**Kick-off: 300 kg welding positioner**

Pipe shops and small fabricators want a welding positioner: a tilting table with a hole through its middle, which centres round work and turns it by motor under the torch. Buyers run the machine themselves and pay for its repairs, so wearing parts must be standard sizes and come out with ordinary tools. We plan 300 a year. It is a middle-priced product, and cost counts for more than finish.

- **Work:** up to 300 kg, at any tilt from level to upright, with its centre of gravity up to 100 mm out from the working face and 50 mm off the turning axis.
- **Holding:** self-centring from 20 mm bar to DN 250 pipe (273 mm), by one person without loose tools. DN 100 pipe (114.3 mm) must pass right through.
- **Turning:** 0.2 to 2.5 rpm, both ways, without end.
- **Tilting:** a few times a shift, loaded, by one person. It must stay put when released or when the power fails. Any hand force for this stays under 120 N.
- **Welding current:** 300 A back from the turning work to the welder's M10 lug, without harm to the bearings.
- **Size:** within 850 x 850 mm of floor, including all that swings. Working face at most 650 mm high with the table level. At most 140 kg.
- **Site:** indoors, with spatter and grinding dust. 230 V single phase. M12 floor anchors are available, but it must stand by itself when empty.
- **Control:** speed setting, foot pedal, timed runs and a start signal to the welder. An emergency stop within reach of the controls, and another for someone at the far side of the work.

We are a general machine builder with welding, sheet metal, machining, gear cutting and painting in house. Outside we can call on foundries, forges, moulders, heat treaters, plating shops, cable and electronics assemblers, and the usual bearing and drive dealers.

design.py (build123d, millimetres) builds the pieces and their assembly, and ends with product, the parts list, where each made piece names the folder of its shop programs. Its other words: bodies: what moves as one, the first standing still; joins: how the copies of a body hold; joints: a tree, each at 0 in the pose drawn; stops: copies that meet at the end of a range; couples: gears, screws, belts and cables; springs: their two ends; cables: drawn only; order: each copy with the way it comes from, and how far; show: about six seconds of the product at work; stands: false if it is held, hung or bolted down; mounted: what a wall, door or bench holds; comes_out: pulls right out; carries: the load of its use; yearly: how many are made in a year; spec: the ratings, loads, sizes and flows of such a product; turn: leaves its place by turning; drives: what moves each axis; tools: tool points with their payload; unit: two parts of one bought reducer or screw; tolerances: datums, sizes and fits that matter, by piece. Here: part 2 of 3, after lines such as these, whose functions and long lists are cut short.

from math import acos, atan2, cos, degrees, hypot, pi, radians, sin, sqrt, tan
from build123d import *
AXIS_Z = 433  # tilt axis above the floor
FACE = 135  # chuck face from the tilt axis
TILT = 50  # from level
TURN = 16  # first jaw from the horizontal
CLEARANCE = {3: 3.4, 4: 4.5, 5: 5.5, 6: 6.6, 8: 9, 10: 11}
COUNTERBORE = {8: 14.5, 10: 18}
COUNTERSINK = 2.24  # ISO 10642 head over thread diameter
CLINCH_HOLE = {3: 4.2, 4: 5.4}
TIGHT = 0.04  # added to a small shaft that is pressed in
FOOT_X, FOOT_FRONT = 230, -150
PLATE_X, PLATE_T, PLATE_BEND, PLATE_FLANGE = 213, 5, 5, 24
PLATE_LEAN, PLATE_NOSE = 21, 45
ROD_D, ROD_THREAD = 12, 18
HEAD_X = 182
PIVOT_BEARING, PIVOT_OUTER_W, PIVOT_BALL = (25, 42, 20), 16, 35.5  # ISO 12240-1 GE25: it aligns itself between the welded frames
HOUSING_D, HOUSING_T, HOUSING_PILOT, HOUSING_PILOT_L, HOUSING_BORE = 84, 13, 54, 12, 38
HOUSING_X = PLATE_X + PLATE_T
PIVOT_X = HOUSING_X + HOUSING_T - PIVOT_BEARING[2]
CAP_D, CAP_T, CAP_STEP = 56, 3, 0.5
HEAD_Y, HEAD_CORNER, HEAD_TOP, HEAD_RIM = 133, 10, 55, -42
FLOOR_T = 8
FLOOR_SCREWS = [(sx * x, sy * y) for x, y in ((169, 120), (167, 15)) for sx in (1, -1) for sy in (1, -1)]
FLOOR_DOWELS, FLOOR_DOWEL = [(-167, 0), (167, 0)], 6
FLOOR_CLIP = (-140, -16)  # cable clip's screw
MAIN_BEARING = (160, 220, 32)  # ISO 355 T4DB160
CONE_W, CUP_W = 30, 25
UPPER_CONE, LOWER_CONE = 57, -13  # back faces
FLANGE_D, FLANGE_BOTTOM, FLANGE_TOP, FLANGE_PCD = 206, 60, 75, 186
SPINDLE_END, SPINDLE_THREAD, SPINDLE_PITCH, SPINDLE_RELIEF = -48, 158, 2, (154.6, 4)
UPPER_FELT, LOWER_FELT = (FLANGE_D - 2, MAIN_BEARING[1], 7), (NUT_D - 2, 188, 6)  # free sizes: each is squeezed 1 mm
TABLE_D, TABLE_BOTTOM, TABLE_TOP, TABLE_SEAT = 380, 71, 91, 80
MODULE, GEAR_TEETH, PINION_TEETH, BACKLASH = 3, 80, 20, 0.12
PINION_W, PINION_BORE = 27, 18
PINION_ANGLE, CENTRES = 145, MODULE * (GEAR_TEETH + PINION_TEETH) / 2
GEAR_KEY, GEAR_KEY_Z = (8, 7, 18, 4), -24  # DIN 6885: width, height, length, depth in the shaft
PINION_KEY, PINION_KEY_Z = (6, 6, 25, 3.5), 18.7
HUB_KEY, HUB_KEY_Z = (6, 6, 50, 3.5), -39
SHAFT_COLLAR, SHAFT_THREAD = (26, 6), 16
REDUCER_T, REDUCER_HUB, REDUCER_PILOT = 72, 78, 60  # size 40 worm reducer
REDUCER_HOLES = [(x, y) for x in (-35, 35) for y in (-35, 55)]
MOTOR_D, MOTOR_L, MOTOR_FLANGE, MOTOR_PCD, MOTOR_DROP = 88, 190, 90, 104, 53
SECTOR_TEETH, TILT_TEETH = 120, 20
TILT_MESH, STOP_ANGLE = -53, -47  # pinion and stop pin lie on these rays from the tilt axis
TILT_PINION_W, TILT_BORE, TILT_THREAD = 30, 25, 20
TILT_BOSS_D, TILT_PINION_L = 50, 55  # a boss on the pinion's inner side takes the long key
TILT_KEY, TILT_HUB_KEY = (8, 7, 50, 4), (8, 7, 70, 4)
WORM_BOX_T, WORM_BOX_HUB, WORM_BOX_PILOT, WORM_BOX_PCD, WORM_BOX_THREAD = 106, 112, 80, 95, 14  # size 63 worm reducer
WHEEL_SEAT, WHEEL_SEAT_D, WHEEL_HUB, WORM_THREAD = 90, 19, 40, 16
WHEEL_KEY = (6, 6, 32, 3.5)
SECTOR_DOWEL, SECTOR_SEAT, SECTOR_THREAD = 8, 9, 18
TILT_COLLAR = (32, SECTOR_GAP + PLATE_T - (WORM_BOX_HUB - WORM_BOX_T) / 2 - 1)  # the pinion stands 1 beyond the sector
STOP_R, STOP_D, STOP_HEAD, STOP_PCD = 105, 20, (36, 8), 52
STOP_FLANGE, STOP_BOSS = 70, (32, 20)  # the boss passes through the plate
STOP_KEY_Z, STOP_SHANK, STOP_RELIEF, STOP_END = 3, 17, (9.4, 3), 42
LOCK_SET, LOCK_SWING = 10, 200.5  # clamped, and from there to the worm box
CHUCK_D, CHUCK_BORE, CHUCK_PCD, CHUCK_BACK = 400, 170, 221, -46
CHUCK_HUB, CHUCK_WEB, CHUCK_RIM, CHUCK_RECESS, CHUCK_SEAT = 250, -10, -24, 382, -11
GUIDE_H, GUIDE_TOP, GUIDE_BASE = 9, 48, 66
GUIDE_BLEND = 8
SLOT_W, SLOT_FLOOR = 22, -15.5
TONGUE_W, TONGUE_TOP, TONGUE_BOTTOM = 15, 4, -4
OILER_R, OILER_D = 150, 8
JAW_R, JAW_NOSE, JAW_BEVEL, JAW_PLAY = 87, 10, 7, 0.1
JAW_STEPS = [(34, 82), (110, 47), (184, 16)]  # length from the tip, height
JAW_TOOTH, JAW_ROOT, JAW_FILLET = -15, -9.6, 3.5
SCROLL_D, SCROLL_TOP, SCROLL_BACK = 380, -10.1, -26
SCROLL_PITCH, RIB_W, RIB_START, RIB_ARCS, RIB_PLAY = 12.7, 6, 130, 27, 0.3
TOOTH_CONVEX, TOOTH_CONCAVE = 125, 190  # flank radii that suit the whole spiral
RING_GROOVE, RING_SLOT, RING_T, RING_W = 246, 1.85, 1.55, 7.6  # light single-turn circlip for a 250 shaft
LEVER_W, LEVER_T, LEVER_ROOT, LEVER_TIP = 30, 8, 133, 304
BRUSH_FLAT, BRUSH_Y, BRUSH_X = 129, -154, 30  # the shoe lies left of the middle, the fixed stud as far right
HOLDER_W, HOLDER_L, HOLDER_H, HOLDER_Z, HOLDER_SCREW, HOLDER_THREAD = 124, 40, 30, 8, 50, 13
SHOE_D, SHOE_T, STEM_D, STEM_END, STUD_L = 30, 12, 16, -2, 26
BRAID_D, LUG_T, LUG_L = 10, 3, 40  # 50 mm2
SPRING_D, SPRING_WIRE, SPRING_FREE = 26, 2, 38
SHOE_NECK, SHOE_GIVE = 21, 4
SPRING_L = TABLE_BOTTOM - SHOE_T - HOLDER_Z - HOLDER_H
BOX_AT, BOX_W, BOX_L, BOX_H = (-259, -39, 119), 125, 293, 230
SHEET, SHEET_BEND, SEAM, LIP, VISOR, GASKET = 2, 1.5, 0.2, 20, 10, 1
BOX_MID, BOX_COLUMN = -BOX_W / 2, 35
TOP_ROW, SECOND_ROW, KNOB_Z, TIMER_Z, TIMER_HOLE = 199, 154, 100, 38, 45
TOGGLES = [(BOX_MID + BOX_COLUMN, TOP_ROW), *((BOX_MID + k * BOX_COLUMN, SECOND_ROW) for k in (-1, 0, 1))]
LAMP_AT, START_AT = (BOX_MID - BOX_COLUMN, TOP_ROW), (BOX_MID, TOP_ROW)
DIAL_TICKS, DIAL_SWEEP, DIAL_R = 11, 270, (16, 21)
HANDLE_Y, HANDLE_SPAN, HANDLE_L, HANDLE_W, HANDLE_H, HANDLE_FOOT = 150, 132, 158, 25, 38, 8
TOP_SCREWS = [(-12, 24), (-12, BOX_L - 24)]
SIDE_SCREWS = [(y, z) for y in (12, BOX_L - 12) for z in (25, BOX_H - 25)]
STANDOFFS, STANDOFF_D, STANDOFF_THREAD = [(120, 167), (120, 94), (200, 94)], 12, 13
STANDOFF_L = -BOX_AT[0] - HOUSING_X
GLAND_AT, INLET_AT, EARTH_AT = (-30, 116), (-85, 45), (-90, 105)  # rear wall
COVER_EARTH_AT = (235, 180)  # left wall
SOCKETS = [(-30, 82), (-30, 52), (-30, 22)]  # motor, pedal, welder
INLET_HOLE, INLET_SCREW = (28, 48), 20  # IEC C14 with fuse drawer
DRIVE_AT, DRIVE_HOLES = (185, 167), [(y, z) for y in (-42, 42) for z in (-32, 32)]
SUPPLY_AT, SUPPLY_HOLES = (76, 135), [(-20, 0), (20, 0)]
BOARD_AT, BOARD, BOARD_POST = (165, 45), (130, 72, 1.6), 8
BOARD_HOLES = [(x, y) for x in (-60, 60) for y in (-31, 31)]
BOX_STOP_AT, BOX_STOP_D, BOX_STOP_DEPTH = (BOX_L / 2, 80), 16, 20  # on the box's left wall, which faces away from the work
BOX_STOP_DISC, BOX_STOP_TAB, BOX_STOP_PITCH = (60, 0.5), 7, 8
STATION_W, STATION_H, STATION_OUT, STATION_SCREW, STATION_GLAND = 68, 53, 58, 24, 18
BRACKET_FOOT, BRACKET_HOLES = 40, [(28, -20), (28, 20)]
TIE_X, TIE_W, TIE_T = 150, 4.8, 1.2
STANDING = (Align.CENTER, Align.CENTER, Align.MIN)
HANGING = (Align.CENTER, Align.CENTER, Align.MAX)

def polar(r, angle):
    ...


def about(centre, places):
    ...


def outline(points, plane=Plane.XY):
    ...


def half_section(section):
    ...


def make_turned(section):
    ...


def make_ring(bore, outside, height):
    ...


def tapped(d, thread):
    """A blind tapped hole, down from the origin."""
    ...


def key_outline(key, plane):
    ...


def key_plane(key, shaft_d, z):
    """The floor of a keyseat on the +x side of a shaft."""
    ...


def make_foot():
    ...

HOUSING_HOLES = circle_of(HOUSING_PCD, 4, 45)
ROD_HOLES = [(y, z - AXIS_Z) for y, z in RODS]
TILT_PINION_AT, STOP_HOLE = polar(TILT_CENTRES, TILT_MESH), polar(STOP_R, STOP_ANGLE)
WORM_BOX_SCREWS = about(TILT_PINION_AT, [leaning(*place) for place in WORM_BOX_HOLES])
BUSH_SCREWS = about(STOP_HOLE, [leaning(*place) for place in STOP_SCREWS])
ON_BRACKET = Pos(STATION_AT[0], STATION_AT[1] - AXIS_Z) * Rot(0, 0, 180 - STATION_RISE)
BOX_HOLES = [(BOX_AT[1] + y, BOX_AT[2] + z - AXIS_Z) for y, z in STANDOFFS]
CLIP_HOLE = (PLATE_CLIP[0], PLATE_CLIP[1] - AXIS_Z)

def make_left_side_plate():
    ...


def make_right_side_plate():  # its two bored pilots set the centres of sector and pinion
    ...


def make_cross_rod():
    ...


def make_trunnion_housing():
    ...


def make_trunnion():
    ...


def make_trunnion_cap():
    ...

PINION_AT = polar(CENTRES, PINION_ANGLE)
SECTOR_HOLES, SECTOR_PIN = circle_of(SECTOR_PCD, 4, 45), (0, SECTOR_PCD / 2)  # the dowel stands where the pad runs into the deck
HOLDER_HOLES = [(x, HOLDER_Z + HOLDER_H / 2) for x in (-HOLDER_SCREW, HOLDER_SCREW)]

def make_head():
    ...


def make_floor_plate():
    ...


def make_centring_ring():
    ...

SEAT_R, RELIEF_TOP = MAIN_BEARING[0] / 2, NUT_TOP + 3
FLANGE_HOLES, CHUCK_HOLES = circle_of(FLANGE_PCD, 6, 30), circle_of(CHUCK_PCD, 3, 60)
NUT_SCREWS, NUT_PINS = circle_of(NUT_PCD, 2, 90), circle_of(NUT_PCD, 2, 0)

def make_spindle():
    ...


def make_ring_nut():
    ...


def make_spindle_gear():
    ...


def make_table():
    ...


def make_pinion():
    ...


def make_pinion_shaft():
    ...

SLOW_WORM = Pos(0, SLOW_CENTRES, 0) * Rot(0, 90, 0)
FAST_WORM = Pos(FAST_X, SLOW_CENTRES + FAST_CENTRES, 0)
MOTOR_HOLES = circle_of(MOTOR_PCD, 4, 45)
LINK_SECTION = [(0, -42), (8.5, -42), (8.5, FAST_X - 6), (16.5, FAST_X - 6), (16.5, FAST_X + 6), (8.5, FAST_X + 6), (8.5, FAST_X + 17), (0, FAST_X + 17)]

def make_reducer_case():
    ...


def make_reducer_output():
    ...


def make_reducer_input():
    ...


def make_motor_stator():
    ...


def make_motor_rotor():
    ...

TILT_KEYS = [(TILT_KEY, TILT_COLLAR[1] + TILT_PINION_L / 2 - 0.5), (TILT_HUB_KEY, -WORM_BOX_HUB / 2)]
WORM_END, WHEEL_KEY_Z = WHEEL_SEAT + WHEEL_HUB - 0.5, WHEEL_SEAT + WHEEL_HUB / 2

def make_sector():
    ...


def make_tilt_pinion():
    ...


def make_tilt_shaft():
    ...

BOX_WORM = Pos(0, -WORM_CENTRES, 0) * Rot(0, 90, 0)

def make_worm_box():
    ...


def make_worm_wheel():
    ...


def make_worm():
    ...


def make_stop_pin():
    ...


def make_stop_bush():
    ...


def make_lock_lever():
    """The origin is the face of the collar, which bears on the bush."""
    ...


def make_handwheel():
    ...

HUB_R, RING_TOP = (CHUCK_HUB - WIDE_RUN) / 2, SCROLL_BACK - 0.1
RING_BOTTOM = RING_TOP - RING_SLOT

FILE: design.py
CHUCK_SECTION = [(CHUCK_BORE / 2, 0), (CHUCK_BORE / 2, CHUCK_BACK, 1), (HUB_R, CHUCK_BACK, 0.7), (HUB_R, RING_BOTTOM), (RING_GROOVE / 2, RING_BOTTOM),
                 (RING_GROOVE / 2, RING_TOP), (HUB_R, RING_TOP), (HUB_R, CHUCK_WEB), (CHUCK_RECESS / 2, CHUCK_WEB), (CHUCK_RECESS / 2, CHUCK_RIM, 0.5),
                 (CHUCK_D / 2, CHUCK_RIM), (CHUCK_D / 2, 0)]
SCROLL_SECTION = [(CHUCK_HUB / 2, SCROLL_BACK, 0.5), (SCROLL_D / 2, SCROLL_BACK, 1), (SCROLL_D / 2, SLOT_FLOOR), (CHUCK_HUB / 2, SLOT_FLOOR)]
RIB_STEP = SCROLL_PITCH / 6
RIB_OFFSET = SCROLL_PITCH / 2 / pi  # the spiral's centre of curvature lies this far beside a jaw
JAW_W, JAW_L = SLOT_W - JAW_PLAY, JAW_STEPS[-1][0]
JAW_WAIST, JAW_GROOVE = TONGUE_W - 1, (TONGUE_BOTTOM - JAW_PLAY / 2, TONGUE_TOP + JAW_PLAY / 2)
OILER_AT = polar(OILER_R, 180)


def rib_radius(angle):
    """Where the middle of the spiral's first turn crosses a ray."""
    return RIB_START + SCROLL_PITCH * (angle - 30) / 360


def rib_point(k, angle, aside=0):
    """A point on the k-th arc of the six-centre spiral, or beside it."""
    return tuple(Vector(polar(RIB_STEP, 60 * k + 120)) + Vector(polar(RIB_START + k * RIB_STEP + aside, angle)))[:2]


LEVER_HOLES = [(-rib_radius(180) - (n + 0.5) * SCROLL_PITCH, 0) for n in range(4)]  # they break out between the ribs


def guide_outline(height):
    """The section of a guide, blended into the face."""
    top = GUIDE_BASE / 2 - (GUIDE_BASE - GUIDE_TOP) / 2 * height / GUIDE_H
    with BuildSketch() as section:
        Rectangle(2 * GUIDE_BASE, GUIDE_H, align=(Align.CENTER, Align.MAX))
        add(outline([(-GUIDE_BASE / 2, 0), (GUIDE_BASE / 2, 0), (top, height), (-top, height)]))
        fillet([v for v in section.vertices() if abs(abs(v.X) - GUIDE_BASE / 2) < 0.01], GUIDE_BLEND)
        Rectangle(2 * GUIDE_BASE, GUIDE_H, align=(Align.CENTER, Align.MAX), mode=Mode.SUBTRACT)
    return Plane.YZ * section.sketch


def make_chuck_body():
    with BuildPart() as body:
        with PolarLocations(0, 3):
            add(extrude(guide_outline(GUIDE_H), CHUCK_D / 2, dir=(1, 0, 0), mode=Mode.PRIVATE))
        add(make_ring(CHUCK_BORE, CHUCK_D, GUIDE_H), mode=Mode.INTERSECT)
        revolve(half_section(CHUCK_SECTION), Axis.Z)
        with BuildSketch(Plane.YZ, mode=Mode.PRIVATE) as slot:
            with Locations((0, SLOT_FLOOR)):
                Rectangle(SLOT_W, GUIDE_H - SLOT_FLOOR, align=(Align.CENTER, Align.MIN))
            with Locations([(y, TONGUE_BOTTOM) for y in (-SLOT_W / 2, SLOT_W / 2)]):
                Rectangle(SLOT_W - TONGUE_W, TONGUE_TOP - TONGUE_BOTTOM, align=(Align.CENTER, Align.MIN), mode=Mode.SUBTRACT)
        with PolarLocations(0, 3):
            add(extrude(slot.sketch, CHUCK_D, dir=(1, 0, 0), mode=Mode.PRIVATE), mode=Mode.SUBTRACT)
        with Locations(CHUCK_HOLES):
            CounterBoreHole(CLEARANCE[10] / 2, COUNTERBORE[10] / 2, -CHUCK_SEAT)
        with Locations(OILER_AT):
            Hole(OILER_D / 2)
    return body.part


def make_scroll():
    with BuildPart() as scroll:
        revolve(half_section(SCROLL_SECTION), Axis.Z)
        with BuildSketch(Plane.XY.offset(SLOT_FLOOR)):
            with BuildLine():
                for k in range(RIB_ARCS):
                    for aside in (-RIB_W / 2, RIB_W / 2):
                        ThreePointArc(*(rib_point(k, 60 * k + a, aside) for a in (0, 30, 60)))
                for k, angle, way in ((0, 0, -1), (RIB_ARCS - 1, 60 * RIB_ARCS, 1)):
                    nose = Vector(rib_point(k, angle)) + Vector(polar(RIB_W / 2, angle + 90 * way))
                    ThreePointArc(rib_point(k, angle, -RIB_W / 2), nose, rib_point(k, angle, RIB_W / 2))
            make_face()
        extrude(amount=SCROLL_TOP - SLOT_FLOOR, dir=(0, 0, 1))
        with Locations(LEVER_HOLES):
            Hole(6 / 2)
    return scroll.part


def jaw_teeth(number):
    """The inner and outer flank of each tooth, from the jaw's tip; each jaw's first tooth lies a third of a pitch further back."""
    ribs = [rib_radius(120 * number) + n * SCROLL_PITCH - JAW_R for n in range(-4, 12)]
    flank = (RIB_W + RIB_PLAY) / 2
    return [(x + flank, x + SCROLL_PITCH - flank) for x in ribs if JAW_NOSE / 2 < x + flank and x + SCROLL_PITCH - flank < JAW_L - 1]


def flank_point(x, radius, y):
    return x - radius + sqrt(radius ** 2 - (y - RIB_OFFSET) ** 2), y


def jaw_outline(bottom, stock=0):
    """A jaw from the side; stock lies on the tip and on both steps."""
    (tall, top), (middle, step), (length, tail) = JAW_STEPS
    corners = [(middle + stock, tail), (tall + stock, step)]
    with BuildSketch() as side:
        add(outline([(-stock, bottom), (length, bottom), (length, tail), corners[0], (middle + stock, step), corners[1], (tall + stock, top),
                     (JAW_BEVEL, top), (-stock, top - JAW_BEVEL - stock)]))
        fillet([v for v in side.vertices() if any(hypot(v.X - x, v.Y - z) < 0.01 for x, z in corners)], JAW_FILLET)
    return side.sketch


def jaw_plan():
    with BuildSketch() as plan:
        Rectangle(JAW_L, JAW_W, align=(Align.MIN, Align.CENTER))
        fillet(plan.vertices().group_by(Axis.X)[0], JAW_NOSE)
    return plan.sketch


def make_jaw(number):
    half = JAW_W / 2
    with BuildPart() as jaw:
        extrude(Plane.XZ * jaw_outline(JAW_ROOT), JAW_W, both=True)
        extrude(jaw_plan(), JAW_L, both=True, mode=Mode.INTERSECT)
        with Locations([(JAW_L / 2, y, sum(JAW_GROOVE) / 2) for y in (-half, half)]):
            Box(JAW_L, JAW_W - JAW_WAIST, JAW_GROOVE[1] - JAW_GROOVE[0], mode=Mode.SUBTRACT)
        with BuildSketch(Plane.XY.offset(JAW_TOOTH)):
            for inner, outer in jaw_teeth(number):
                with BuildLine():
                    concave = ThreePointArc(*(flank_point(inner, TOOTH_CONCAVE, y) for y in (-half, 0, half)))
                    convex = ThreePointArc(*(flank_point(outer, TOOTH_CONVEX, y) for y in (-half, 0, half)))
                    Line(concave @ 0, convex @ 0)
                    Line(concave @ 1, convex @ 1)
                make_face()
            add(jaw_plan(), mode=Mode.INTERSECT)
        extrude(amount=JAW_ROOT - JAW_TOOTH, dir=(0, 0, 1))
    return jaw.part


def make_first_jaw():
    return make_jaw(0)


def make_second_jaw():
    return make_jaw(1)


def make_third_jaw():
    return make_jaw(2)


def make_lever():
    with BuildPart() as lever:
        with BuildSketch() as plan:
            with Locations((-(LEVER_ROOT + LEVER_TIP - LEVER_W / 2) / 2, 0)):
                Rectangle(LEVER_TIP - LEVER_W / 2 - LEVER_ROOT, LEVER_W)
            fillet(plan.vertices().group_by(Axis.X)[-1], 3)
            with Locations((LEVER_W / 2 - LEVER_TIP, 0)):
                Circle(LEVER_W / 2)
            with Locations(LEVER_HOLES):
                Circle(CLEARANCE[6] / 2, mode=Mode.SUBTRACT)
        extrude(amount=LEVER_T)
    return lever.part


def make_retaining_ring():
    inner = RING_GROOVE / 2
    with BuildPart() as ring:
        with BuildSketch():
            Circle(inner + RING_W)
            Circle(inner, mode=Mode.SUBTRACT)
            with Locations((inner, 0)):
                Rectangle(4 * RING_W, 10, mode=Mode.SUBTRACT)
        extrude(amount=RING_T)
    return ring.part


def make_oiler():
    with BuildPart() as oiler:
        revolve(half_section([(1.5, -8), ((OILER_D + TIGHT) / 2, -8, 0.5), ((OILER_D + TIGHT) / 2, 0), (5.5, 0), (5.5, 1.2, 0.4), (1.5, 1.2)]), Axis.Z)
        with Locations((0, 0, -0.8)):
            Sphere(1.9)
    return oiler.part


# ================================================================ welding return
SHOE_SECTION = [(0, STEM_END - STUD_L), (5, STEM_END - STUD_L, 1), (5, STEM_END - 3), (3.85, STEM_END - 3), (3.85, STEM_END), (STEM_D / 2 - 0.05, STEM_END, 1),
                (STEM_D / 2 - 0.05, HOLDER_Z + HOLDER_H + SHOE_GIVE), (SHOE_NECK / 2, HOLDER_Z + HOLDER_H + SHOE_GIVE, 0.5), (SHOE_NECK / 2, TABLE_BOTTOM - SHOE_T),
                (SHOE_D / 2, TABLE_BOTTOM - SHOE_T), (SHOE_D / 2, TABLE_BOTTOM, 1), (0, TABLE_BOTTOM)]


def make_brush_holder():
    with BuildPart() as holder:
        with Locations((0, -BRUSH_FLAT - HOLDER_L / 2, HOLDER_Z)):
            Box(HOLDER_W, HOLDER_L, HOLDER_H, align=STANDING)
        with Locations((-BRUSH_X, BRUSH_Y, HOLDER_Z + HOLDER_H)):
            CounterSinkHole(STEM_D / 2, STEM_D / 2 + 0.5, HOLDER_H, 90)
        with Locations((BRUSH_X, BRUSH_Y, HOLDER_Z + HOLDER_H)):
            Hole(CLEARANCE[10] / 2)
        with Locations(Plane.XZ.offset(BRUSH_FLAT + HOLDER_L)):
            with Locations(HOLDER_HOLES):
                Hole(CLEARANCE[6] / 2)
    return holder.part


def make_brush_shoe():
    return make_turned(SHOE_SECTION)


def make_braid_lug():
    """Its barrel points along y."""
    with BuildPart() as lug:
        with BuildSketch():
            Circle(11)
            Rectangle(BRAID_D + 2, LUG_L / 2, align=(Align.CENTER, Align.MIN))
            Circle(10.5 / 2, mode=Mode.SUBTRACT)
        extrude(amount=LUG_T)
        with Locations(Pos(0, LUG_L, LUG_T / 2) * Rot(90, 0, 0)):
            Cylinder(BRAID_D / 2 + 2, LUG_L / 2 + 2, align=STANDING)
            Cylinder(BRAID_D / 2, LUG_L / 2 - 2, align=STANDING, mode=Mode.SUBTRACT)
    return lug.part


def make_brush_spring():
    return make_ring(SPRING_D - 2 * SPRING_WIRE, SPRING_D, SPRING_L)


# ================================================================ control box
CASE_W, CASE_H, FOLD = BOX_W - SHEET - GASKET, BOX_H - SHEET - GASKET, SHEET + SHEET_BEND
INLET_SCREWS = [(INLET_AT[0] + x, INLET_AT[1]) for x in (-INLET_SCREW, INLET_SCREW)]
HANDLE_HOLES = [(BOX_MID, HANDLE_Y + y * HANDLE_SPAN / 2) for y in (-1, 1)]
DIAL_ANGLES = [90 + DIAL_SWEEP * (k / (DIAL_TICKS - 1) - 0.5) for k in range(DIAL_TICKS)]


def sheet_tube(width, height):
    """The section of a folded tube that lies left of and above the origin."""
    with BuildSketch() as tube:
        with Locations((-width / 2, height / 2)):
            RectangleRounded(width, height, FOLD)
            RectangleRounded(width - 2 * SHEET, height - 2 * SHEET, SHEET_BEND, mode=Mode.SUBTRACT)
    return tube.sketch


def make_box_case():
    """The right wall with the panel, the rear wall, the bottom and three lips folded from it; each runs on to its neighbour or the cover's gasket, so that the seams are shut."""
    walls = ((Plane.XZ, -SHEET, [(12.2, [*TOGGLES, LAMP_AT, START_AT]), (10.2, [(BOX_MID, KNOB_Z)])]),
             (Plane.XZ.offset(-BOX_L), SHEET, [(16.2, [*SOCKETS, GLAND_AT]), (CLINCH_HOLE[3], INLET_SCREWS), (4, [EARTH_AT])]),
             (Plane.YZ, -SHEET, [(CLEARANCE[6], STANDOFFS), (CLEARANCE[4], about(DRIVE_AT, DRIVE_HOLES)), (CLEARANCE[3], about(SUPPLY_AT, SUPPLY_HOLES)),
                                 (CLINCH_HOLE[3], about(BOARD_AT, BOARD_HOLES))]),
             (Plane.YZ.offset(-CASE_W), SHEET, [(CLINCH_HOLE[4], SIDE_SCREWS)]),
             (Plane.XY.offset(CASE_H), -SHEET, [(CLINCH_HOLE[4], TOP_SCREWS)]))
    with BuildPart() as case:
        with BuildSketch(mode=Mode.PRIVATE) as plan:
            add(sheet_tube(CASE_W, BOX_L))
            with Locations((-CASE_W, BOX_L / 2)):
                Rectangle(LIP, BOX_L - 2 * LIP, mode=Mode.SUBTRACT)
        with BuildSketch(Plane.XZ, mode=Mode.PRIVATE) as front:  # left lips, panel and rear wall, right wall
            for left, right, bottom, top in ((-CASE_W, FOLD - CASE_W, SHEET + SEAM, CASE_H - SHEET_BEND), (FOLD - CASE_W, -FOLD, 0, CASE_H - SEAM), (-FOLD, 0, FOLD, CASE_H - FOLD)):
                add(outline([(left, bottom), (right, bottom), (right, top), (left, top)]))
        extrude(plan.sketch, CASE_H)
        extrude(front.sketch, BOX_L, both=True, mode=Mode.INTERSECT)
        with BuildSketch(Plane.XZ.offset(-FOLD)):
            add(sheet_tube(CASE_W, CASE_H))
            Rectangle(FOLD, CASE_H, align=(Align.MAX, Align.MIN), mode=Mode.INTERSECT)
        extrude(amount=2 * FOLD - BOX_L)
        for reach, z in ((CASE_W - SEAM, 0), (LIP, CASE_H - SHEET)):  # bottom and top lip
            with Locations((-FOLD, BOX_L / 2, z)):
                Box(reach - FOLD, BOX_L - 2 * (SHEET + SEAM), SHEET, align=(Align.MAX, Align.CENTER, Align.MIN))
        for plane, depth, holes in walls:
            with BuildSketch(plane):
                for d, places in holes:
                    with Locations(places):
                        Circle(d / 2)
            extrude(amount=depth, mode=Mode.SUBTRACT)
        with Locations((BOX_MID, 0, TIMER_Z)):
            Box(TIMER_HOLE, 2 * SHEET, TIMER_HOLE, mode=Mode.SUBTRACT)
        with Locations((INLET_AT[0], BOX_L, INLET_AT[1])):
            Box(INLET_HOLE[0], 2 * SHEET, INLET_HOLE[1], mode=Mode.SUBTRACT)
        with BuildSketch(Plane.XZ):  # scale of the speed knob
            with Locations([Pos(BOX_MID, KNOB_Z) * Rot(0, 0, a) * Pos(sum(DIAL_R) / 2, 0) for a in DIAL_ANGLES]):
                Rectangle(DIAL_R[1] - DIAL_R[0], 0.3)
        extrude(amount=-0.3, mode=Mode.SUBTRACT)
    return case.part

def make_box_cover():
    """The top and the left wall; both stand out over the panel."""
    with BuildPart() as cover:
        with BuildSketch(Plane.XZ.offset(VISOR)):
            with Locations((LIP, -LIP)):
                add(sheet_tube(BOX_W + LIP, BOX_H + LIP))
            Rectangle(BOX_W, BOX_H, align=(Align.MAX, Align.MIN), mode=Mode.INTERSECT)
        extrude(amount=-VISOR - BOX_L)
        extrude(outline([(0, 0), (-VISOR, BOX_H - LIP), (-VISOR, 0)], Plane.YZ.offset(-BOX_W)), SHEET, both=True, mode=Mode.SUBTRACT)
        with BuildSketch(Plane.XY.offset(BOX_H)):
            for d, places in ((CLEARANCE[4], TOP_SCREWS), (CLEARANCE[6], HANDLE_HOLES)):
                with Locations(places):
                    Circle(d / 2)
        extrude(amount=-SHEET, mode=Mode.SUBTRACT)
        with BuildSketch(Plane.YZ.offset(-BOX_W)):
            with Locations(SIDE_SCREWS):
                Circle(CLEARANCE[4] / 2)
            with Locations(COVER_EARTH_AT):
                Circle(4 / 2)
            with Locations(BOX_STOP_AT):
                Circle(BOX_STOP_D / 2 + 0.1)
        extrude(amount=SHEET, mode=Mode.SUBTRACT)
    return cover.part


def make_cover_gasket():
    """A frame bent round the inside of the cover, as thick as it is when pressed on the case."""
    left, top = -CASE_W - GASKET, CASE_H + GASKET
    with BuildPart() as gasket:
        extrude(outline([(0, CASE_H), (0, top), (left + SHEET_BEND, top), (left, top - SHEET_BEND), (left, 0), (-CASE_W, 0),
                         (-CASE_W, CASE_H - GASKET), (GASKET - CASE_W, CASE_H)], Plane.XZ), BOX_L, dir=(0, 1, 0))
        with Locations((-LIP, BOX_L / 2, LIP)):
            Box(BOX_W, BOX_L - 2 * LIP, BOX_H, align=(Align.MAX, Align.CENTER, Align.MIN), mode=Mode.SUBTRACT)
        for plane, depth, places in ((Plane.XY.offset(BOX_H), -2 * SHEET, TOP_SCREWS), (Plane.YZ.offset(-BOX_W), 2 * SHEET, SIDE_SCREWS)):
            with BuildSketch(plane):
                with Locations(places):
                    Circle(CLEARANCE[4] / 2)
            extrude(amount=depth, mode=Mode.SUBTRACT)
    return gasket.part


def make_box_standoff():
    with BuildPart() as standoff:
        Cylinder(STANDOFF_D / 2, STANDOFF_L, align=STANDING)
        with Locations(Pos(0, 0, STANDOFF_L), Rot(180, 0, 0)):
            add(tapped(6, STANDOFF_THREAD), mode=Mode.SUBTRACT)
    return standoff.part


def make_relay_board():
    with BuildPart() as board:
        with BuildSketch():
            Rectangle(*BOARD[:2])
            with Locations(BOARD_HOLES):
                Circle(3.2 / 2, mode=Mode.SUBTRACT)
        extrude(amount=BOARD[2])
    return board.part


def make_handle():
    end, top = HANDLE_L / 2, HANDLE_L / 2 - 21
    with BuildPart() as handle:
        with BuildSketch(Plane.YZ) as side:
            add(outline([(-end, 0), (22 - end + 4, 0), (8 - top, HANDLE_H - 12), (top - 8, HANDLE_H - 12), (end - 26, 0), (end, 0),
                         (end - 2, HANDLE_FOOT + 4), (top + 3, HANDLE_H), (-top - 3, HANDLE_H), (2 - end, HANDLE_FOOT + 4)]))
            fillet(side.vertices().filter_by_position(Axis.Y, HANDLE_FOOT, HANDLE_H), 7)
        extrude(amount=HANDLE_W / 2, both=True)
        fillet([e for e in handle.edges() if abs(e.center().X) > HANDLE_W / 2 - 0.01 and e.center().Z > 0.1], 2)
        with Locations([(0, y * HANDLE_SPAN / 2, HANDLE_H) for y in (-1, 1)]):
            CounterBoreHole(CLEARANCE[6] / 2, 7.5, HANDLE_H - HANDLE_FOOT)
    return handle.part


# Panel parts stand on the outer face of the sheet at z = 0. Toggles, buttons, knob and timer cover are drawn without their movement
def make_toggle():
    with BuildPart() as toggle:
        with Locations((0, 0, -SHEET)):
            Box(20, 29, 19, align=HANGING)
            Cylinder(12 / 2, 10, align=STANDING)
        with Locations(Pos(0, 0, 6) * Rot(12, 0, 0)):
            add(make_turned([(0, 0), (1.7, 0), (2.6, 14), (1.8, 16), (0, 16.5)]))
        with Locations((0, 0, -SHEET - 19)):
            with GridLocations(10, 10, 2, 3):
                Box(6, 0.8, 8, align=HANGING)
    return toggle.part


def make_bezel():
    with BuildPart() as bezel:
        revolve(half_section([(0, -20), (6, -20), (6, 0), (8.5, 0), (8.5, 4, 1), (5.5, 4), (5.5, 1), (0, 1)]), Axis.Z)
        with Locations((0, 0, -20)):
            with GridLocations(6, 0, 2, 1):
                Box(0.6, 2.8, 7, align=HANGING)
    return bezel.part


def make_lens(height):
    with BuildPart() as lens:
        with Locations((0, 0, 1)):
            Cylinder(5.5, height, align=STANDING)
        fillet(lens.edges().sort_by(Axis.Z)[-1], 2)
    return lens.part


def make_potentiometer():
    with BuildPart() as pot:
        revolve(half_section([(0, -SHEET - 14), (12, -SHEET - 14), (12, -SHEET), (5, -SHEET), (5, 6), (3, 6), (3, 16), (0, 16)]), Axis.Z)
        with Locations((0, 0, -SHEET - 14)):
            with GridLocations(6, 0, 3, 1):
                Box(2.5, 0.6, 6, align=HANGING)
    return pot.part


def make_knob():
    with BuildPart() as knob:
        revolve(half_section([(9.5, 1), (13.5, 1), (13.5, 4, 1), (11, 5), (10.5, 20), (0, 20), (0, 16), (3, 16), (3, 7), (7.5, 7), (9.5, 3.5)]), Axis.Z)
        with Locations((0, 0, 7)):
            with PolarLocations(11.3, 12):
                Cylinder(1.3, 13, align=STANDING, mode=Mode.SUBTRACT)
    return knob.part


def make_timer():
    with BuildPart() as timer:
        Box(48, 48, 7, align=STANDING)
        Box(TIMER_HOLE - 0.4, TIMER_HOLE - 0.4, 72, align=HANGING)
        with Locations((0, 0, -72)):
            Cylinder(16, 12, align=HANGING)
        with Locations((0, 10, 7)):  # display
            Box(38, 15, 2, mode=Mode.SUBTRACT)
        with Locations((0, -11, 7)):  # thumbwheel keys
            with GridLocations(7, 11, 5, 2):
                Box(4.5, 3.5, 3, align=STANDING)
    return timer.part


def make_timer_cover():
    with BuildPart() as cover:
        Box(52, 52, 16, align=STANDING)
        fillet(cover.edges().filter_by(Axis.Z), 2)
        Box(48, 48, 14.5, align=STANDING, mode=Mode.SUBTRACT)
        with Locations(Pos(0, 27, 9) * Rot(0, 90, 0)):  # hinge
            Cylinder(2.5, 44)
    return cover.part


def make_timer_clamp():
    with BuildPart() as clamp:
        with BuildSketch(Plane.XY.offset(-SHEET)):
            RectangleRounded(52, 56, 2)
            Rectangle(TIMER_HOLE - 0.4, TIMER_HOLE - 0.4, mode=Mode.SUBTRACT)
        extrude(amount=-14)
    return clamp.part


def make_gland():
    with BuildPart() as gland:
        revolve(half_section([(0, -8), (8, -8), (8, 0), (7.6, 0), (7.6, 5.5), (10.6, 5.5), (10.6, 19), (7.6, 25), (0, 25)]), Axis.Z)
        with BuildSketch():
            RegularPolygon(19 / 2, 6, major_radius=False)
        extrude(amount=3.5)
        Hole(10 / 2)
    return gland.part


def make_socket(poles):
    """Its contacts are sunk sleeves, so that nothing live can be touched with the plug out."""
    with BuildPart() as socket:
        revolve(half_section([(0, -9), (8, -9), (8, 0), (9.5, 0), (9.5, 2), (8, 2), (8, 8), (0, 8)]), Axis.Z)
        with Locations((0, 0, -9)):
            with PolarLocations(3.5, poles):
                Cylinder(1, 5, align=HANGING)
        with Locations((0, 0, 8)):
            with PolarLocations(3.5, poles):
                Hole(1.1, 7)
    return socket.part


def make_plug():
    return make_turned([(8, 2.5), (9.5, 2.5), (9.5, 13), (7.5, 13), (7.5, 26), (6, 32), (6, 38), (0, 38), (0, 8), (8, 8)])


def make_inlet():
    with BuildPart() as inlet:
        with BuildSketch():
            RectangleRounded(INLET_HOLE[0] + 4, INLET_HOLE[1] + 4, 3)
            SlotCenterToCenter(2 * INLET_SCREW, 10)
            with GridLocations(2 * INLET_SCREW, 0, 2, 1):
                Circle(CLEARANCE[3] / 2, mode=Mode.SUBTRACT)
        extrude(amount=3)
        Box(INLET_HOLE[0] - 0.4, INLET_HOLE[1] - 0.4, 40, align=HANGING)
        with Locations((0, -10, 3)):
            Box(24, 17, 17, align=HANGING, mode=Mode.SUBTRACT)
        with Locations([(-7, -12, -14), (7, -12, -14), (0, -8, -14)]):
            Box(2, 4, 14, align=STANDING)
        with Locations((0, 12, 3)):  # fuse drawer
            Box(24, 10, 1.5, align=STANDING)
        with Locations([(-7, 12, -40), (7, 12, -40), (0, -12, -40)]):
            Box(6.3, 0.8, 8, align=HANGING)
    return inlet.part


def make_speed_drive():
    with BuildPart() as drive:
        Box(100, 84, 8, align=STANDING)
        with Locations((0, 36, 8)):
            with GridLocations(12, 0, 9, 1):
                Box(2, 12, 28, align=STANDING)
        with Locations((0, 0, 8)):
            Box(92, 56, 20, align=STANDING)
        with Locations((0, -21, 28)):  # terminal strip
            Box(84, 12, 10, align=STANDING)
        with Locations(DRIVE_HOLES):
            Hole(4 / 2, 7.5)
    return drive.part


def make_power_supply():
    with BuildPart() as supply:
        Box(62, 51, 28, align=STANDING)
        with Locations((0, -25.5, 28)):  # terminal strip
            Box(44, 24, 20, mode=Mode.SUBTRACT)
        with Locations(SUPPLY_HOLES):
            Hole(3 / 2, 6)
    return supply.part


LEAD_D, CLIP_REACH, CLIP_RISE = 7, 12, 5


def make_cable_clip():
    with BuildPart() as clip:
        with BuildSketch(Plane.XZ):
            with Locations((CLIP_REACH, CLIP_RISE)):
                Circle(CLIP_RISE)
            with Locations((-6, 0)):
                Rectangle(CLIP_REACH + 6, 2, align=(Align.MIN, Align.MIN))
            with Locations((CLIP_REACH, CLIP_RISE)):
                Circle(LEAD_D / 2 + 0.1, mode=Mode.SUBTRACT)
        extrude(amount=5, both=True)
        Hole(CLEARANCE[5] / 2)
    return clip.part


# ================================================================ emergency stop
STATION_HOLES = [(-STATION_SCREW, -STATION_SCREW), (STATION_SCREW, STATION_SCREW)]
ON_LEG = Plane((0, 0, STATION_OUT), x_dir=(0, 1, 0), z_dir=(1, 0, 0))


def make_stop_bracket():
    """Its foot lies on the side plate, and the station stands on the +x face of its leg."""
    top = STATION_OUT + STATION_W / 2
    with BuildPart() as bracket:
        with BuildSketch(Plane.XZ) as section:
            add(outline([(BRACKET_FOOT, 0), (BRACKET_FOOT, PLATE_T), (0, PLATE_T), (0, top), (-PLATE_T, top), (-PLATE_T, 0)]))
            fillet(section.vertices().sort_by_distance((0, PLATE_T, 0))[0], PLATE_BEND)
            fillet(section.vertices().sort_by_distance((-PLATE_T, 0, 0))[0], PLATE_BEND + PLATE_T)
        extrude(amount=STATION_W / 2, both=True)
        with Locations(BRACKET_HOLES):
            Hole(6 / 2, PLATE_T)
        with BuildSketch(ON_LEG):
            Circle(STATION_GLAND / 2 + 1)
            with Locations(STATION_HOLES):
                Circle(CLEARANCE[5] / 2)
        extrude(amount=-PLATE_T, mode=Mode.SUBTRACT)
    return bracket.part


def make_stop_station():
    """The enclosure with its lid screws and rear gland; the contacts inside are not drawn."""
    with BuildPart() as station:
        with BuildSketch():
            RectangleRounded(STATION_W, STATION_W, 6)
        extrude(amount=STATION_H)
        fillet(station.edges().group_by(Axis.Z)[-1], 3)
        Cylinder(STATION_GLAND / 2, 22, align=HANGING)
        with Locations(STATION_HOLES):
            Cylinder(5 / 2, 9, align=STANDING, mode=Mode.SUBTRACT)
        with Locations((0, 0, STATION_H)):
            with GridLocations(2 * STATION_SCREW, 2 * STATION_SCREW, 2, 2):
                Hole(3.5, 4)
    return station.part


def make_stop_button():
    return make_turned([(0, 0), (14.5, 0), (14.5, 9), (9, 9), (9, 16), (20, 16), (20, 24, 2), (12, 28), (0, 29)])


def make_box_stop_switch():
    """Its collar stands on z = 0; behind the wall are two tabs for each contact."""
    with BuildPart() as switch:
        revolve(half_section([(0, -BOX_STOP_DEPTH), (BOX_STOP_D / 2, -BOX_STOP_DEPTH, 0.7), (BOX_STOP_D / 2, 0), (14.5, 0), (14.5, 6, 1), (0, 6)]), Axis.Z)
        with Locations((0, 0, -BOX_STOP_DEPTH)):
            with GridLocations(BOX_STOP_PITCH, BOX_STOP_PITCH, 2, 2):
                Box(2.8, 0.5, BOX_STOP_TAB, align=HANGING)
    return switch.part


def make_box_stop_button():
    return make_turned([(0, 6), (9, 6), (9, 10.5), (20, 10.5), (20, 16.5, 2), (12, 19.5), (0, 20.5)])


def make_cable_tie():
    """Drawn tight round a cross rod and the lead that lies behind it."""
    with BuildPart() as tie:
        with BuildSketch():
            for grow, mode in ((TIE_T, Mode.ADD), (0, Mode.SUBTRACT)):
                with Locations((LEAD_D / 2, 0)):
                    SlotCenterToCenter(LEAD_D, ROD_D + 2 * grow, mode=mode)
        extrude(amount=TIE_W / 2, both=True)
    return tie.part


# ================================================================ standard parts
CAP_HEAD = {3: (5.5, 2.5), 4: (7, 3), 5: (8.5, 4), 6: (10, 5), 8: (13, 6), 10: (16, 8)}  # ISO 4762: head, key


def make_cap_screw(d, length):
    head, key = CAP_HEAD[d]
    with BuildPart() as screw:
        revolve(half_section([(0, -length), (d / 2, -length, d / 10), (d / 2, 0), (head / 2, 0), (head / 2, d, d / 12), (0, d)]), Axis.Z)
        with BuildSketch(Plane.XY.offset(d)):
            RegularPolygon(key / 2, 6, major_radius=False)
        extrude(amount=-0.55 * d, mode=Mode.SUBTRACT)
    return screw.part


def make_countersunk_screw(d, length):
    head = COUNTERSINK * d / 2
    with BuildPart() as screw:
        revolve(half_section([(0, -length), (d / 2, -length, d / 10), (d / 2, d / 2 - head), (head, 0), (0, 0)]), Axis.Z)
        with BuildSketch():
            RegularPolygon(d / 3, 6, major_radius=False)
        extrude(amount=-0.44 * d, mode=Mode.SUBTRACT)
    return screw.part


def make_pan_screw(d, length):
    head, height = {3: (2.8, 2.4), 4: (4, 3.1)}[d]
    with BuildPart() as screw:
        revolve(half_section([(0, -length), (d / 2, -length, d / 10), (d / 2, 0), (head, 0), (head, 0.45 * height), (0.6 * head, height), (0, height)]), Axis.Z)
        with BuildSketch(Plane.XY.offset(height)):
            Rectangle(d, d / 5)
            Rectangle(d / 5, d)
        extrude(amount=-0.55 * height, mode=Mode.SUBTRACT)
    return screw.part


def make_nut(d, flats, height):
    with BuildPart() as nut:
        with BuildSketch():
            RegularPolygon(flats / 2, 6, major_radius=False)
            Circle(d / 2, mode=Mode.SUBTRACT)
        extrude(amount=height)
    return nut.part


def make_hex_bolt(d, length, flats, height):
    with BuildPart() as bolt:
        with BuildSketch():
            RegularPolygon(flats / 2, 6, major_radius=False)
        extrude(amount=height)
        revolve(half_section([(0, -length), (d / 2, -length, d / 10), (d / 2, 0), (0, 0)]), Axis.Z)
    return bolt.part


def make_clinch_nut(d, body, height):
    shank = CLINCH_HOLE[d] / 2
    return make_turned([(d / 2, -0.9), (shank, -0.9), (shank, 0), (body / 2, 0), (body / 2, height), (d / 2, height)])


def make_pin(d, length):
    return make_turned([(0, 0), (d / 2, 0, d / 10), (d / 2, length, d / 10), (0, length)])


def make_key(key):
    with BuildPart() as piece:
        extrude(key_outline(key, Plane.XY), key[1])
    return piece.part


def make_pivot_inner_ring():
    with BuildPart() as ring:
        add(make_ring(PIVOT_BEARING[0], *PIVOT_BEARING[1:]))
        with Locations((0, 0, PIVOT_BEARING[2] / 2)):
            Sphere(PIVOT_BALL / 2, mode=Mode.INTERSECT)
    return ring.part


def make_pivot_outer_ring():
    with BuildPart() as ring:
        with Locations((0, 0, PIVOT_BEARING[2] / 2)):
            Cylinder(PIVOT_BEARING[1] / 2, PIVOT_OUTER_W)
            Sphere(PIVOT_BALL / 2 + 0.03, mode=Mode.SUBTRACT)
    return ring.part


def make_bearing_cone():
    """Inner ring with its rollers; the back face is z = 0."""
    return make_turned([(SEAT_R, 0, 1), (93, 0), (93, 4), (105, 6), (105, 7), (99, CONE_W - 2), (88, CONE_W - 2), (88, CONE_W), (SEAT_R, CONE_W, 1)])


def make_bearing_cup():
    outside, back = MAIN_BEARING[1] / 2, MAIN_BEARING[2]
    return make_turned([(105.03, back - CUP_W), (outside, back - CUP_W, 0.5), (outside, back, 1), (99.03, back), (99.03, CONE_W - 2)])


# ================================================================ places
def meshing(angle, wheel_turn, wheel_teeth, teeth):
    """How far a pinion that lies at this angle from its wheel is turned, to mesh with it."""
    return angle + 180 + (angle - wheel_turn) * wheel_teeth / teeth + 180 / teeth


FLIP = Rot(180, 0, 0)
HEAD = Pos(0, 0, AXIS_Z) * Rot(TILT, 0, 0)
TABLE = HEAD * Rot(0, 0, TURN)
CHUCK = TABLE * Pos(0, 0, FACE)
SIDE = Pos(0, 0, AXIS_Z) * Location(Plane.YZ)
SIDES = [SIDE * FLIP, SIDE]  # z points outward, left and right
SECTOR = HEAD * Location(Plane.YZ.offset(HEAD_X))
WORM_BOX = SIDE * Pos(*TILT_PINION_AT, HOUSING_X + WORM_BOX_T / 2) * Rot(0, 0, PLATE_LEAN)
WORM = WORM_BOX * BOX_WORM
WORM_WHEEL = WORM_BOX * Rot(0, 0, meshing(TILT_MESH, TILT, SECTOR_TEETH, TILT_TEETH) - PLATE_LEAN)
TILT_SHAFT = WORM_WHEEL * Pos(0, 0, -WORM_BOX_HUB / 2) * FLIP
STOP = SIDE * Pos(*STOP_HOLE, PLATE_X) * Rot(0, 0, PLATE_LEAN)
LOCK = STOP * Pos(0, 0, STOP_BOSS[1]) * Rot(0, 0, LOCK_SET)
BRACKET = SIDE * Pos(0, 0, HOUSING_X) * ON_BRACKET
STATION = BRACKET * Location(ON_LEG)
SHOE_STUD, RETURN_STUD = HEAD * Pos(-BRUSH_X, BRUSH_Y, STEM_END) * FLIP, HEAD * Pos(BRUSH_X, BRUSH_Y, HOLDER_Z - 2) * FLIP
LUGS = [stud * Pos(0, 0, 8.4) for stud in (SHOE_STUD, RETURN_STUD)]
FLOOR = HEAD * Pos(0, 0, HEAD_RIM - FLOOR_T)
REDUCER = FLOOR * Pos(*PINION_AT, -REDUCER_T / 2)
OUTPUT = REDUCER * Rot(0, 0, meshing(PINION_ANGLE, TURN, GEAR_TEETH, PINION_TEETH))
SHAFT = OUTPUT * Pos(0, 0, REDUCER_HUB / 2)
MOTOR = REDUCER * FAST_WORM * Pos(0, 0, -MOTOR_DROP)
JAWS = [CHUCK * Rot(0, 0, 120 * k) * Pos(JAW_R, 0, 0) for k in range(3)]
BOX = Pos(BOX_AT)
PANEL = BOX * Location(Plane.XZ)
REAR = BOX * Location(Plane.XZ.offset(-BOX_L))  # z points into the box
WALL = BOX * Location(Plane.YZ)
INNER = WALL * Pos(0, 0, -SHEET)
RELAY_BOARD = WALL * Pos(*BOARD_AT, -BOARD_POST) * Rot(0, 180, 0)
DRIVE, SUPPLY = (INNER * Pos(place) * Rot(0, 180, 0) for place in (DRIVE_AT, SUPPLY_AT))
GLAND, INLET, *PORTS = (REAR * Pos(place) * Rot(0, 180, 0) for place in (GLAND_AT, INLET_AT, *SOCKETS))
EARTHS = [REAR * Pos(EARTH_AT), WALL * Pos(*COVER_EARTH_AT, -BOX_W)]
BOX_STOP = WALL * Pos(*BOX_STOP_AT, -BOX_W - BOX_STOP_DISC[1]) * FLIP
CLIPS = [SIDE * Pos(*CLIP_HOLE, -PLATE_X) * Rot(0, 0, 100), FLOOR * Pos(FLOOR_CLIP) * FLIP * Rot(0, 0, -90)]

if __name__ == "__main__":
    foot, rod, housing, trunnion, cap = make_foot(), make_cross_rod(), make_trunnion_housing(), make_trunnion(), make_trunnion_cap()
    standoff, toggle, clip, tie, lug = make_box_standoff(), make_toggle(), make_cable_clip(), make_cable_tie(), make_braid_lug()
    cone, cup = make_bearing_cone(), make_bearing_cup()
    pivot_inner, pivot_outer = make_pivot_inner_ring(), make_pivot_outer_ring()
    m5x8, m5x12, m6x10, m6x12, m6x16, m6x50, m6x80 = (make_cap_screw(*size) for size in ((5, 8), (5, 12), (6, 10), (6, 12), (6, 16), (6, 50), (6, 80)))
    m3x6, m4x8, m8x16, m6x20, m10x20, m10x25, m10x50 = (make_cap_screw(*size) for size in ((3, 6), (4, 8), (8, 16), (6, 20), (10, 20), (10, 25), (10, 50)))
    sunk_m4x12, sunk_m6x20, pan_m3x6, pan_m3x8, pan_m4x8 = make_countersunk_screw(4, 12), make_countersunk_screw(6, 20), make_pan_screw(3, 6), make_pan_screw(3, 8), make_pan_screw(4, 8)
    nut_m4, nut_m6, nut_m10, nut_m12, nut_m16 = (make_nut(*size) for size in ((4, 7, 3.2), (6, 10, 5.2), (10, 16, 8.4), (12, 15, 2.5), (16, 19, 3)))
    clinch_m3, clinch_m4, post = make_clinch_nut(3, 6.3, 1.5), make_clinch_nut(4, 7.9, 2), make_ring(3, CLINCH_HOLE[3], BOARD_POST)
    end_washer, tilt_washer, stud_washer, floor_dowel = make_ring(6.6, 22, 2), make_ring(11, 34, 3), make_ring(10.5, 20, 2), make_pin(FLOOR_DOWEL, 16)
    main_bearings = [HEAD * Pos(0, 0, UPPER_CONE) * FLIP, HEAD * Pos(0, 0, LOWER_CONE)]
    shaft_ends = [SHAFT * Pos(0, 0, SHAFT_COLLAR[1] + PINION_W), SHAFT * Pos(0, 0, -REDUCER_HUB) * FLIP]
    tilt_ends = [TILT_SHAFT * Pos(0, 0, TILT_COLLAR[1] + TILT_PINION_L), TILT_SHAFT * Pos(0, 0, -WORM_BOX_HUB) * FLIP]
    holder_holes = [HEAD * Location(Plane.XZ.offset(BRUSH_FLAT + HOLDER_L)) * Pos(place) for place in HOLDER_HOLES]
    cover_holes = [*(BOX * Pos(x, y, BOX_H) for x, y in TOP_SCREWS), *(WALL * Pos(y, z, -BOX_W) * FLIP for y, z in SIDE_SCREWS)]
    assembly = Compound(children=[
        *[Pos(x, FOOT_FRONT, 0) * foot for x in (-FOOT_X, FOOT_X)],  # Foot
        SIDE * Pos(0, 0, -PLATE_X) * make_left_side_plate(),  # Left side plate-1
        SIDE * Pos(0, 0, PLATE_X) * make_right_side_plate(),  # Right side plate-1
        *[SIDE * Pos(place) * rod for place in ROD_HOLES],  # Cross rod
        *[SIDE * Pos(place) * end * Pos(0, 0, HOUSING_X) * m6x20 for end in (FLIP, Pos()) for place in ROD_HOLES],  # Rod screw
        *[side * Pos(0, 0, HOUSING_X) * housing for side in SIDES],  # Trunnion housing
        *[side * Pos(x, y, PLATE_X) * FLIP * m6x16 for side in SIDES for x, y in HOUSING_HOLES],  # Housing screw
        *[side * Pos(0, 0, PIVOT_X) * pivot_outer for side in SIDES],  # Pivot outer ring
        *[side * Pos(0, 0, PIVOT_X) * pivot_inner for side in SIDES],  # Pivot inner ring
        *[side * Pos(0, 0, HEAD_X) * trunnion for side in SIDES],  # Trunnion
        *[side * Pos(0, 0, HOUSING_X + HOUSING_T) * cap for side in SIDES],  # Trunnion cap
        *[side * Pos(0, 0, HOUSING_X + HOUSING_T + CAP_STEP + CAP_T) * m10x20 for side in SIDES],  # Cap screw
        HEAD * make_head(),  # Head-1
        FLOOR * make_floor_plate(),  # Floor plate-1
        *[FLOOR * Pos(x, y, 1) * floor_dowel for x, y in FLOOR_DOWELS],  # Floor dowel
        *[FLOOR * Pos(place) * FLIP * sunk_m6x20 for place in FLOOR_SCREWS],  # Floor screw
        *[place * cup for place in main_bearings],  # Bearing cup
        *[place * cone for place in main_bearings],  # Bearing cone
        HEAD * Pos(0, 0, FLANGE_BOTTOM + 1) * make_ring(*UPPER_FELT),  # Upper felt ring-1
        HEAD * Pos(0, 0, SPINDLE_END) * make_ring(*LOWER_FELT),  # Lower felt ring-1
        TABLE * make_spindle(),  # Spindle-1
        TABLE * Location(key_plane(GEAR_KEY, 2 * SEAT_R, GEAR_KEY_Z)) * make_key(GEAR_KEY),  # Gear key-1
        TABLE * make_spindle_gear(),  # Spindle gear-1
        TABLE * make_ring_nut(),  # Ring nut-1
        *[TABLE * Pos(x, y, SPINDLE_END) * FLIP * sunk_m4x12 for x, y in NUT_SCREWS],  # Nut set screw
        TABLE * make_table(),  # Table-1
        *[TABLE * Pos(x, y, TABLE_SEAT) * m8x16 for x, y in FLANGE_HOLES],  # Table screw
        SHAFT * make_pinion_shaft(),  # Pinion shaft-1
        SHAFT * Pos(0, 0, SHAFT_COLLAR[1]) * make_pinion(),  # Pinion-1
        SHAFT * Location(key_plane(PINION_KEY, PINION_BORE, PINION_KEY_Z)) * make_key(PINION_KEY),  # Pinion key-1
        SHAFT * Location(key_plane(HUB_KEY, PINION_BORE, HUB_KEY_Z)) * make_key(HUB_KEY),  # Hub key-1
        *[end * end_washer for end in shaft_ends],  # Shaft washer
        *[end * Pos(0, 0, 2) * m6x16 for end in shaft_ends],  # Shaft screw
        REDUCER * make_reducer_case(),  # Reducer case-1
        FLOOR * Pos(PINION_AT) * make_centring_ring(),  # Centring ring-1
        OUTPUT * make_reducer_output(),  # Reducer output-1
        REDUCER * SLOW_WORM * make_turned(LINK_SECTION),  # Reducer link-1
        REDUCER * FAST_WORM * make_reducer_input(),  # Reducer input-1
        *[REDUCER * Pos(x, y, -REDUCER_T / 2) * FLIP * m6x80 for x, y in REDUCER_HOLES],  # Reducer screw
        MOTOR * make_motor_stator(),  # Motor stator-1
        MOTOR * make_motor_rotor(),  # Motor rotor-1
        *[MOTOR * Pos(x, y, -8) * FLIP * m6x16 for x, y in MOTOR_HOLES],  # Motor screw
        SECTOR * make_sector(),  # Sector-1
        SECTOR * Pos(*SECTOR_PIN, -13) * make_pin(SECTOR_DOWEL, 30),  # Sector dowel-1
        *[SECTOR * Pos(x, y, SECTOR_SEAT) * m10x25 for x, y in SECTOR_HOLES],  # Sector screw
        STOP * make_stop_bush(),  # Stop bush-1
        *[SIDE * Pos(x, y, HOUSING_X) * make_ring(8.4, 16, 1.6) for x, y in BUSH_SCREWS],  # Stop washer
        *[SIDE * Pos(x, y, HOUSING_X + 1.6) * m8x16 for x, y in BUSH_SCREWS],  # Stop screw
        STOP * make_stop_pin(),  # Stop pin-1
        STOP * Location(key_plane(PINION_KEY, STOP_D, STOP_KEY_Z)) * make_key(PINION_KEY),  # Stop key-1
        LOCK * make_lock_lever(),  # Lock lever-1
        WORM_BOX * make_worm_box(),  # Worm box-1
        WORM_WHEEL * make_worm_wheel(),  # Worm wheel-1
        WORM * make_worm(),  # Worm-1
        *[SIDE * Pos(x, y, PLATE_X) * FLIP * m8x16 for x, y in WORM_BOX_SCREWS],  # Worm box screw
        TILT_SHAFT * make_tilt_shaft(),  # Tilt shaft-1
        TILT_SHAFT * Pos(0, 0, TILT_COLLAR[1]) * make_tilt_pinion(),  # Tilt pinion-1
        TILT_SHAFT * Location(key_plane(TILT_KEY, TILT_BORE, TILT_KEYS[0][1])) * make_key(TILT_KEY),  # Tilt pinion key-1
        TILT_SHAFT * Location(key_plane(TILT_HUB_KEY, TILT_BORE, TILT_KEYS[1][1])) * make_key(TILT_HUB_KEY),  # Tilt hub key-1
        *[end * tilt_washer for end in tilt_ends],  # Tilt washer
        *[end * Pos(0, 0, 3) * m10x20 for end in tilt_ends],  # Tilt screw

        WORM * Location(key_plane(WHEEL_KEY, WHEEL_SEAT_D, WHEEL_KEY_Z)) * make_key(WHEEL_KEY),  # Handwheel key-1
        WORM * Pos(0, 0, WHEEL_SEAT) * make_handwheel(),  # Handwheel-1
        WORM * Pos(0, 0, WHEEL_SEAT + WHEEL_HUB) * end_washer,  # Handwheel washer-1
        WORM * Pos(0, 0, WHEEL_SEAT + WHEEL_HUB + 2) * m6x16,  # Handwheel screw-1
        CHUCK * make_chuck_body(),  # Chuck body-1
        *[CHUCK * Pos(x, y, CHUCK_SEAT) * m10x50 for x, y in CHUCK_HOLES],  # Chuck screw
        CHUCK * Pos(OILER_AT) * make_oiler(),  # Oiler-1
        CHUCK * make_scroll(),  # Scroll-1
        CHUCK * Pos(0, 0, RING_TOP - RING_T - 0.05) * make_retaining_ring(),  # Retaining ring-1
        CHUCK * Pos(0, 0, SCROLL_BACK - LEVER_T) * make_lever(),  # Lever-1
        *[CHUCK * Pos(x, y, SCROLL_BACK - LEVER_T) * FLIP * m6x16 for x, y in LEVER_HOLES],  # Lever screw
        JAWS[0] * make_first_jaw(),  # First jaw-1
        JAWS[1] * make_second_jaw(),  # Second jaw-1
        JAWS[2] * make_third_jaw(),  # Third jaw-1
        HEAD * make_brush_holder(),  # Brush holder-1
        *[hole * make_ring(6.4, 18, 1.6) for hole in holder_holes],  # Holder washer
        *[hole * Pos(0, 0, 1.6) * m6x50 for hole in holder_holes],  # Holder screw
        HEAD * Pos(-BRUSH_X, BRUSH_Y, 0) * make_brush_shoe(),  # Brush shoe-1
        HEAD * Pos(-BRUSH_X, BRUSH_Y, HOLDER_Z + HOLDER_H) * make_brush_spring(),  # Brush spring-1
        RETURN_STUD * Pos(0, 0, -HOLDER_H - 4) * FLIP * make_hex_bolt(10, 65, 16, 6.4),  # Return stud-1
        *[place * lug for place in LUGS],  # Braid lug
        *[place * stud_washer for place in (*(p * Pos(0, 0, LUG_T) for p in LUGS), *(RETURN_STUD * Pos(0, 0, z) for z in (-2, -HOLDER_H - 4)))],  # Stud washer
        *[place * nut_m10 for place in (SHOE_STUD, RETURN_STUD, *(p * Pos(0, 0, LUG_T + 2) for p in LUGS))],  # Stud nut
        BOX * make_box_case(),  # Box case-1
        BOX * make_box_cover(),  # Box cover-1
        BOX * make_cover_gasket(),  # Cover gasket-1
        *[hole * Pos(0, 0, -2 * SHEET - GASKET) * FLIP * clinch_m4 for hole in cover_holes],  # Cover nut
        *[hole * pan_m4x8 for hole in cover_holes],  # Cover screw
        BOX * Pos(BOX_MID, HANDLE_Y, BOX_H) * make_handle(),  # Handle-1
        *[BOX * Pos(x, y, BOX_H + HANDLE_FOOT) * m6x16 for x, y in HANDLE_HOLES],  # Handle screw
        *[BOX * Pos(x, y, BOX_H - SHEET) * FLIP * nut_m6 for x, y in HANDLE_HOLES],  # Handle nut
        *[WALL * Pos(place) * standoff for place in STANDOFFS],  # Box standoff
        *[INNER * Pos(place) * FLIP * m6x12 for place in STANDOFFS],  # Case screw
        *[SIDE * Pos(x, y, -PLATE_X) * m6x16 for x, y in BOX_HOLES],  # Standoff screw
        *[PANEL * Pos(place) * Rot(0, 0, 180 * (place[1] == SECOND_ROW)) * toggle for place in TOGGLES],  # Toggle
        *[PANEL * Pos(place) * nut_m12 for place in TOGGLES],  # Toggle nut
        PANEL * Pos(LAMP_AT) * make_bezel(),  # Pilot lamp-1
        PANEL * Pos(LAMP_AT) * make_lens(6),  # Pilot lens-1
        PANEL * Pos(START_AT) * make_bezel(),  # Start button-1
        PANEL * Pos(START_AT) * make_lens(7),  # Start cap-1
        *[PANEL * Pos(x, z, -SHEET) * FLIP * nut_m12 for x, z in (LAMP_AT, START_AT)],  # Bezel nut
        PANEL * Pos(BOX_MID, KNOB_Z) * make_potentiometer(),  # Potentiometer-1
        PANEL * Pos(BOX_MID, KNOB_Z) * make_nut(10, 14, 2.5),  # Potentiometer nut-1
        PANEL * Pos(BOX_MID, KNOB_Z) * make_knob(),  # Knob-1
        PANEL * Pos(BOX_MID, KNOB_Z, 20) * make_turned([(0, 0), (9, 0), (9, 1, 0.4), (0, 1)]),  # Knob cap-1
        PANEL * Pos(BOX_MID, TIMER_Z) * make_timer(),  # Timer-1
        PANEL * Pos(BOX_MID, TIMER_Z) * make_timer_cover(),  # Timer cover-1
        PANEL * Pos(BOX_MID, TIMER_Z) * make_timer_clamp(),  # Timer clamp-1
        GLAND * make_gland(),  # Gland-1
        GLAND * Pos(0, 0, -SHEET) * FLIP * nut_m16,  # Gland nut-1
        PORTS[0] * make_socket(3),  # Motor socket-1
        PORTS[1] * make_socket(2),  # Pedal socket-1
        PORTS[2] * make_socket(4),  # Welder socket-1
        *[port * Pos(0, 0, -SHEET) * FLIP * nut_m16 for port in PORTS],  # Socket nut
        PORTS[0] * make_plug(),  # Motor plug-1
        INLET * make_inlet(),  # Mains inlet-1
        *[INLET * Pos(x, 0, -SHEET) * FLIP * clinch_m3 for x in (-INLET_SCREW, INLET_SCREW)],  # Inlet nut
        *[INLET * Pos(x, 0, 3) * pan_m3x8 for x in (-INLET_SCREW, INLET_SCREW)],  # Inlet screw
        *[earth * make_pin(4, 12) for earth in EARTHS],  # Earth stud
        *[earth * Pos(0, 0, SHEET) * make_ring(4.3, 8, 0.5) for earth in EARTHS],  # Earth lock washer
        *[earth * Pos(0, 0, SHEET + 0.5) * make_ring(4.3, 9, 0.8) for earth in EARTHS],  # Earth washer
        *[earth * Pos(0, 0, SHEET + 1.3) * nut_m4 for earth in EARTHS],  # Earth nut
        DRIVE * make_speed_drive(),  # Speed drive-1
        *[WALL * Pos(place) * m4x8 for place in about(DRIVE_AT, DRIVE_HOLES)],  # Drive screw
        SUPPLY * make_power_supply(),  # Power supply-1
        *[WALL * Pos(place) * m3x6 for place in about(SUPPLY_AT, SUPPLY_HOLES)],  # Supply screw
        *[WALL * Pos(place) * FLIP * post for place in about(BOARD_AT, BOARD_HOLES)],  # Board post
        RELAY_BOARD * make_relay_board(),  # Relay board-1
        *[RELAY_BOARD * Pos(x, y, BOARD[2]) * pan_m3x6 for x, y in BOARD_HOLES],  # Board screw
        *[place * clip for place in CLIPS],  # Cable clip
        *[place * Pos(0, 0, 2) * make_ring(5.3, 10, 1) for place in CLIPS],  # Clip washer
        *[place * Pos(0, 0, 3) * m5x8 for place in CLIPS],  # Clip screw
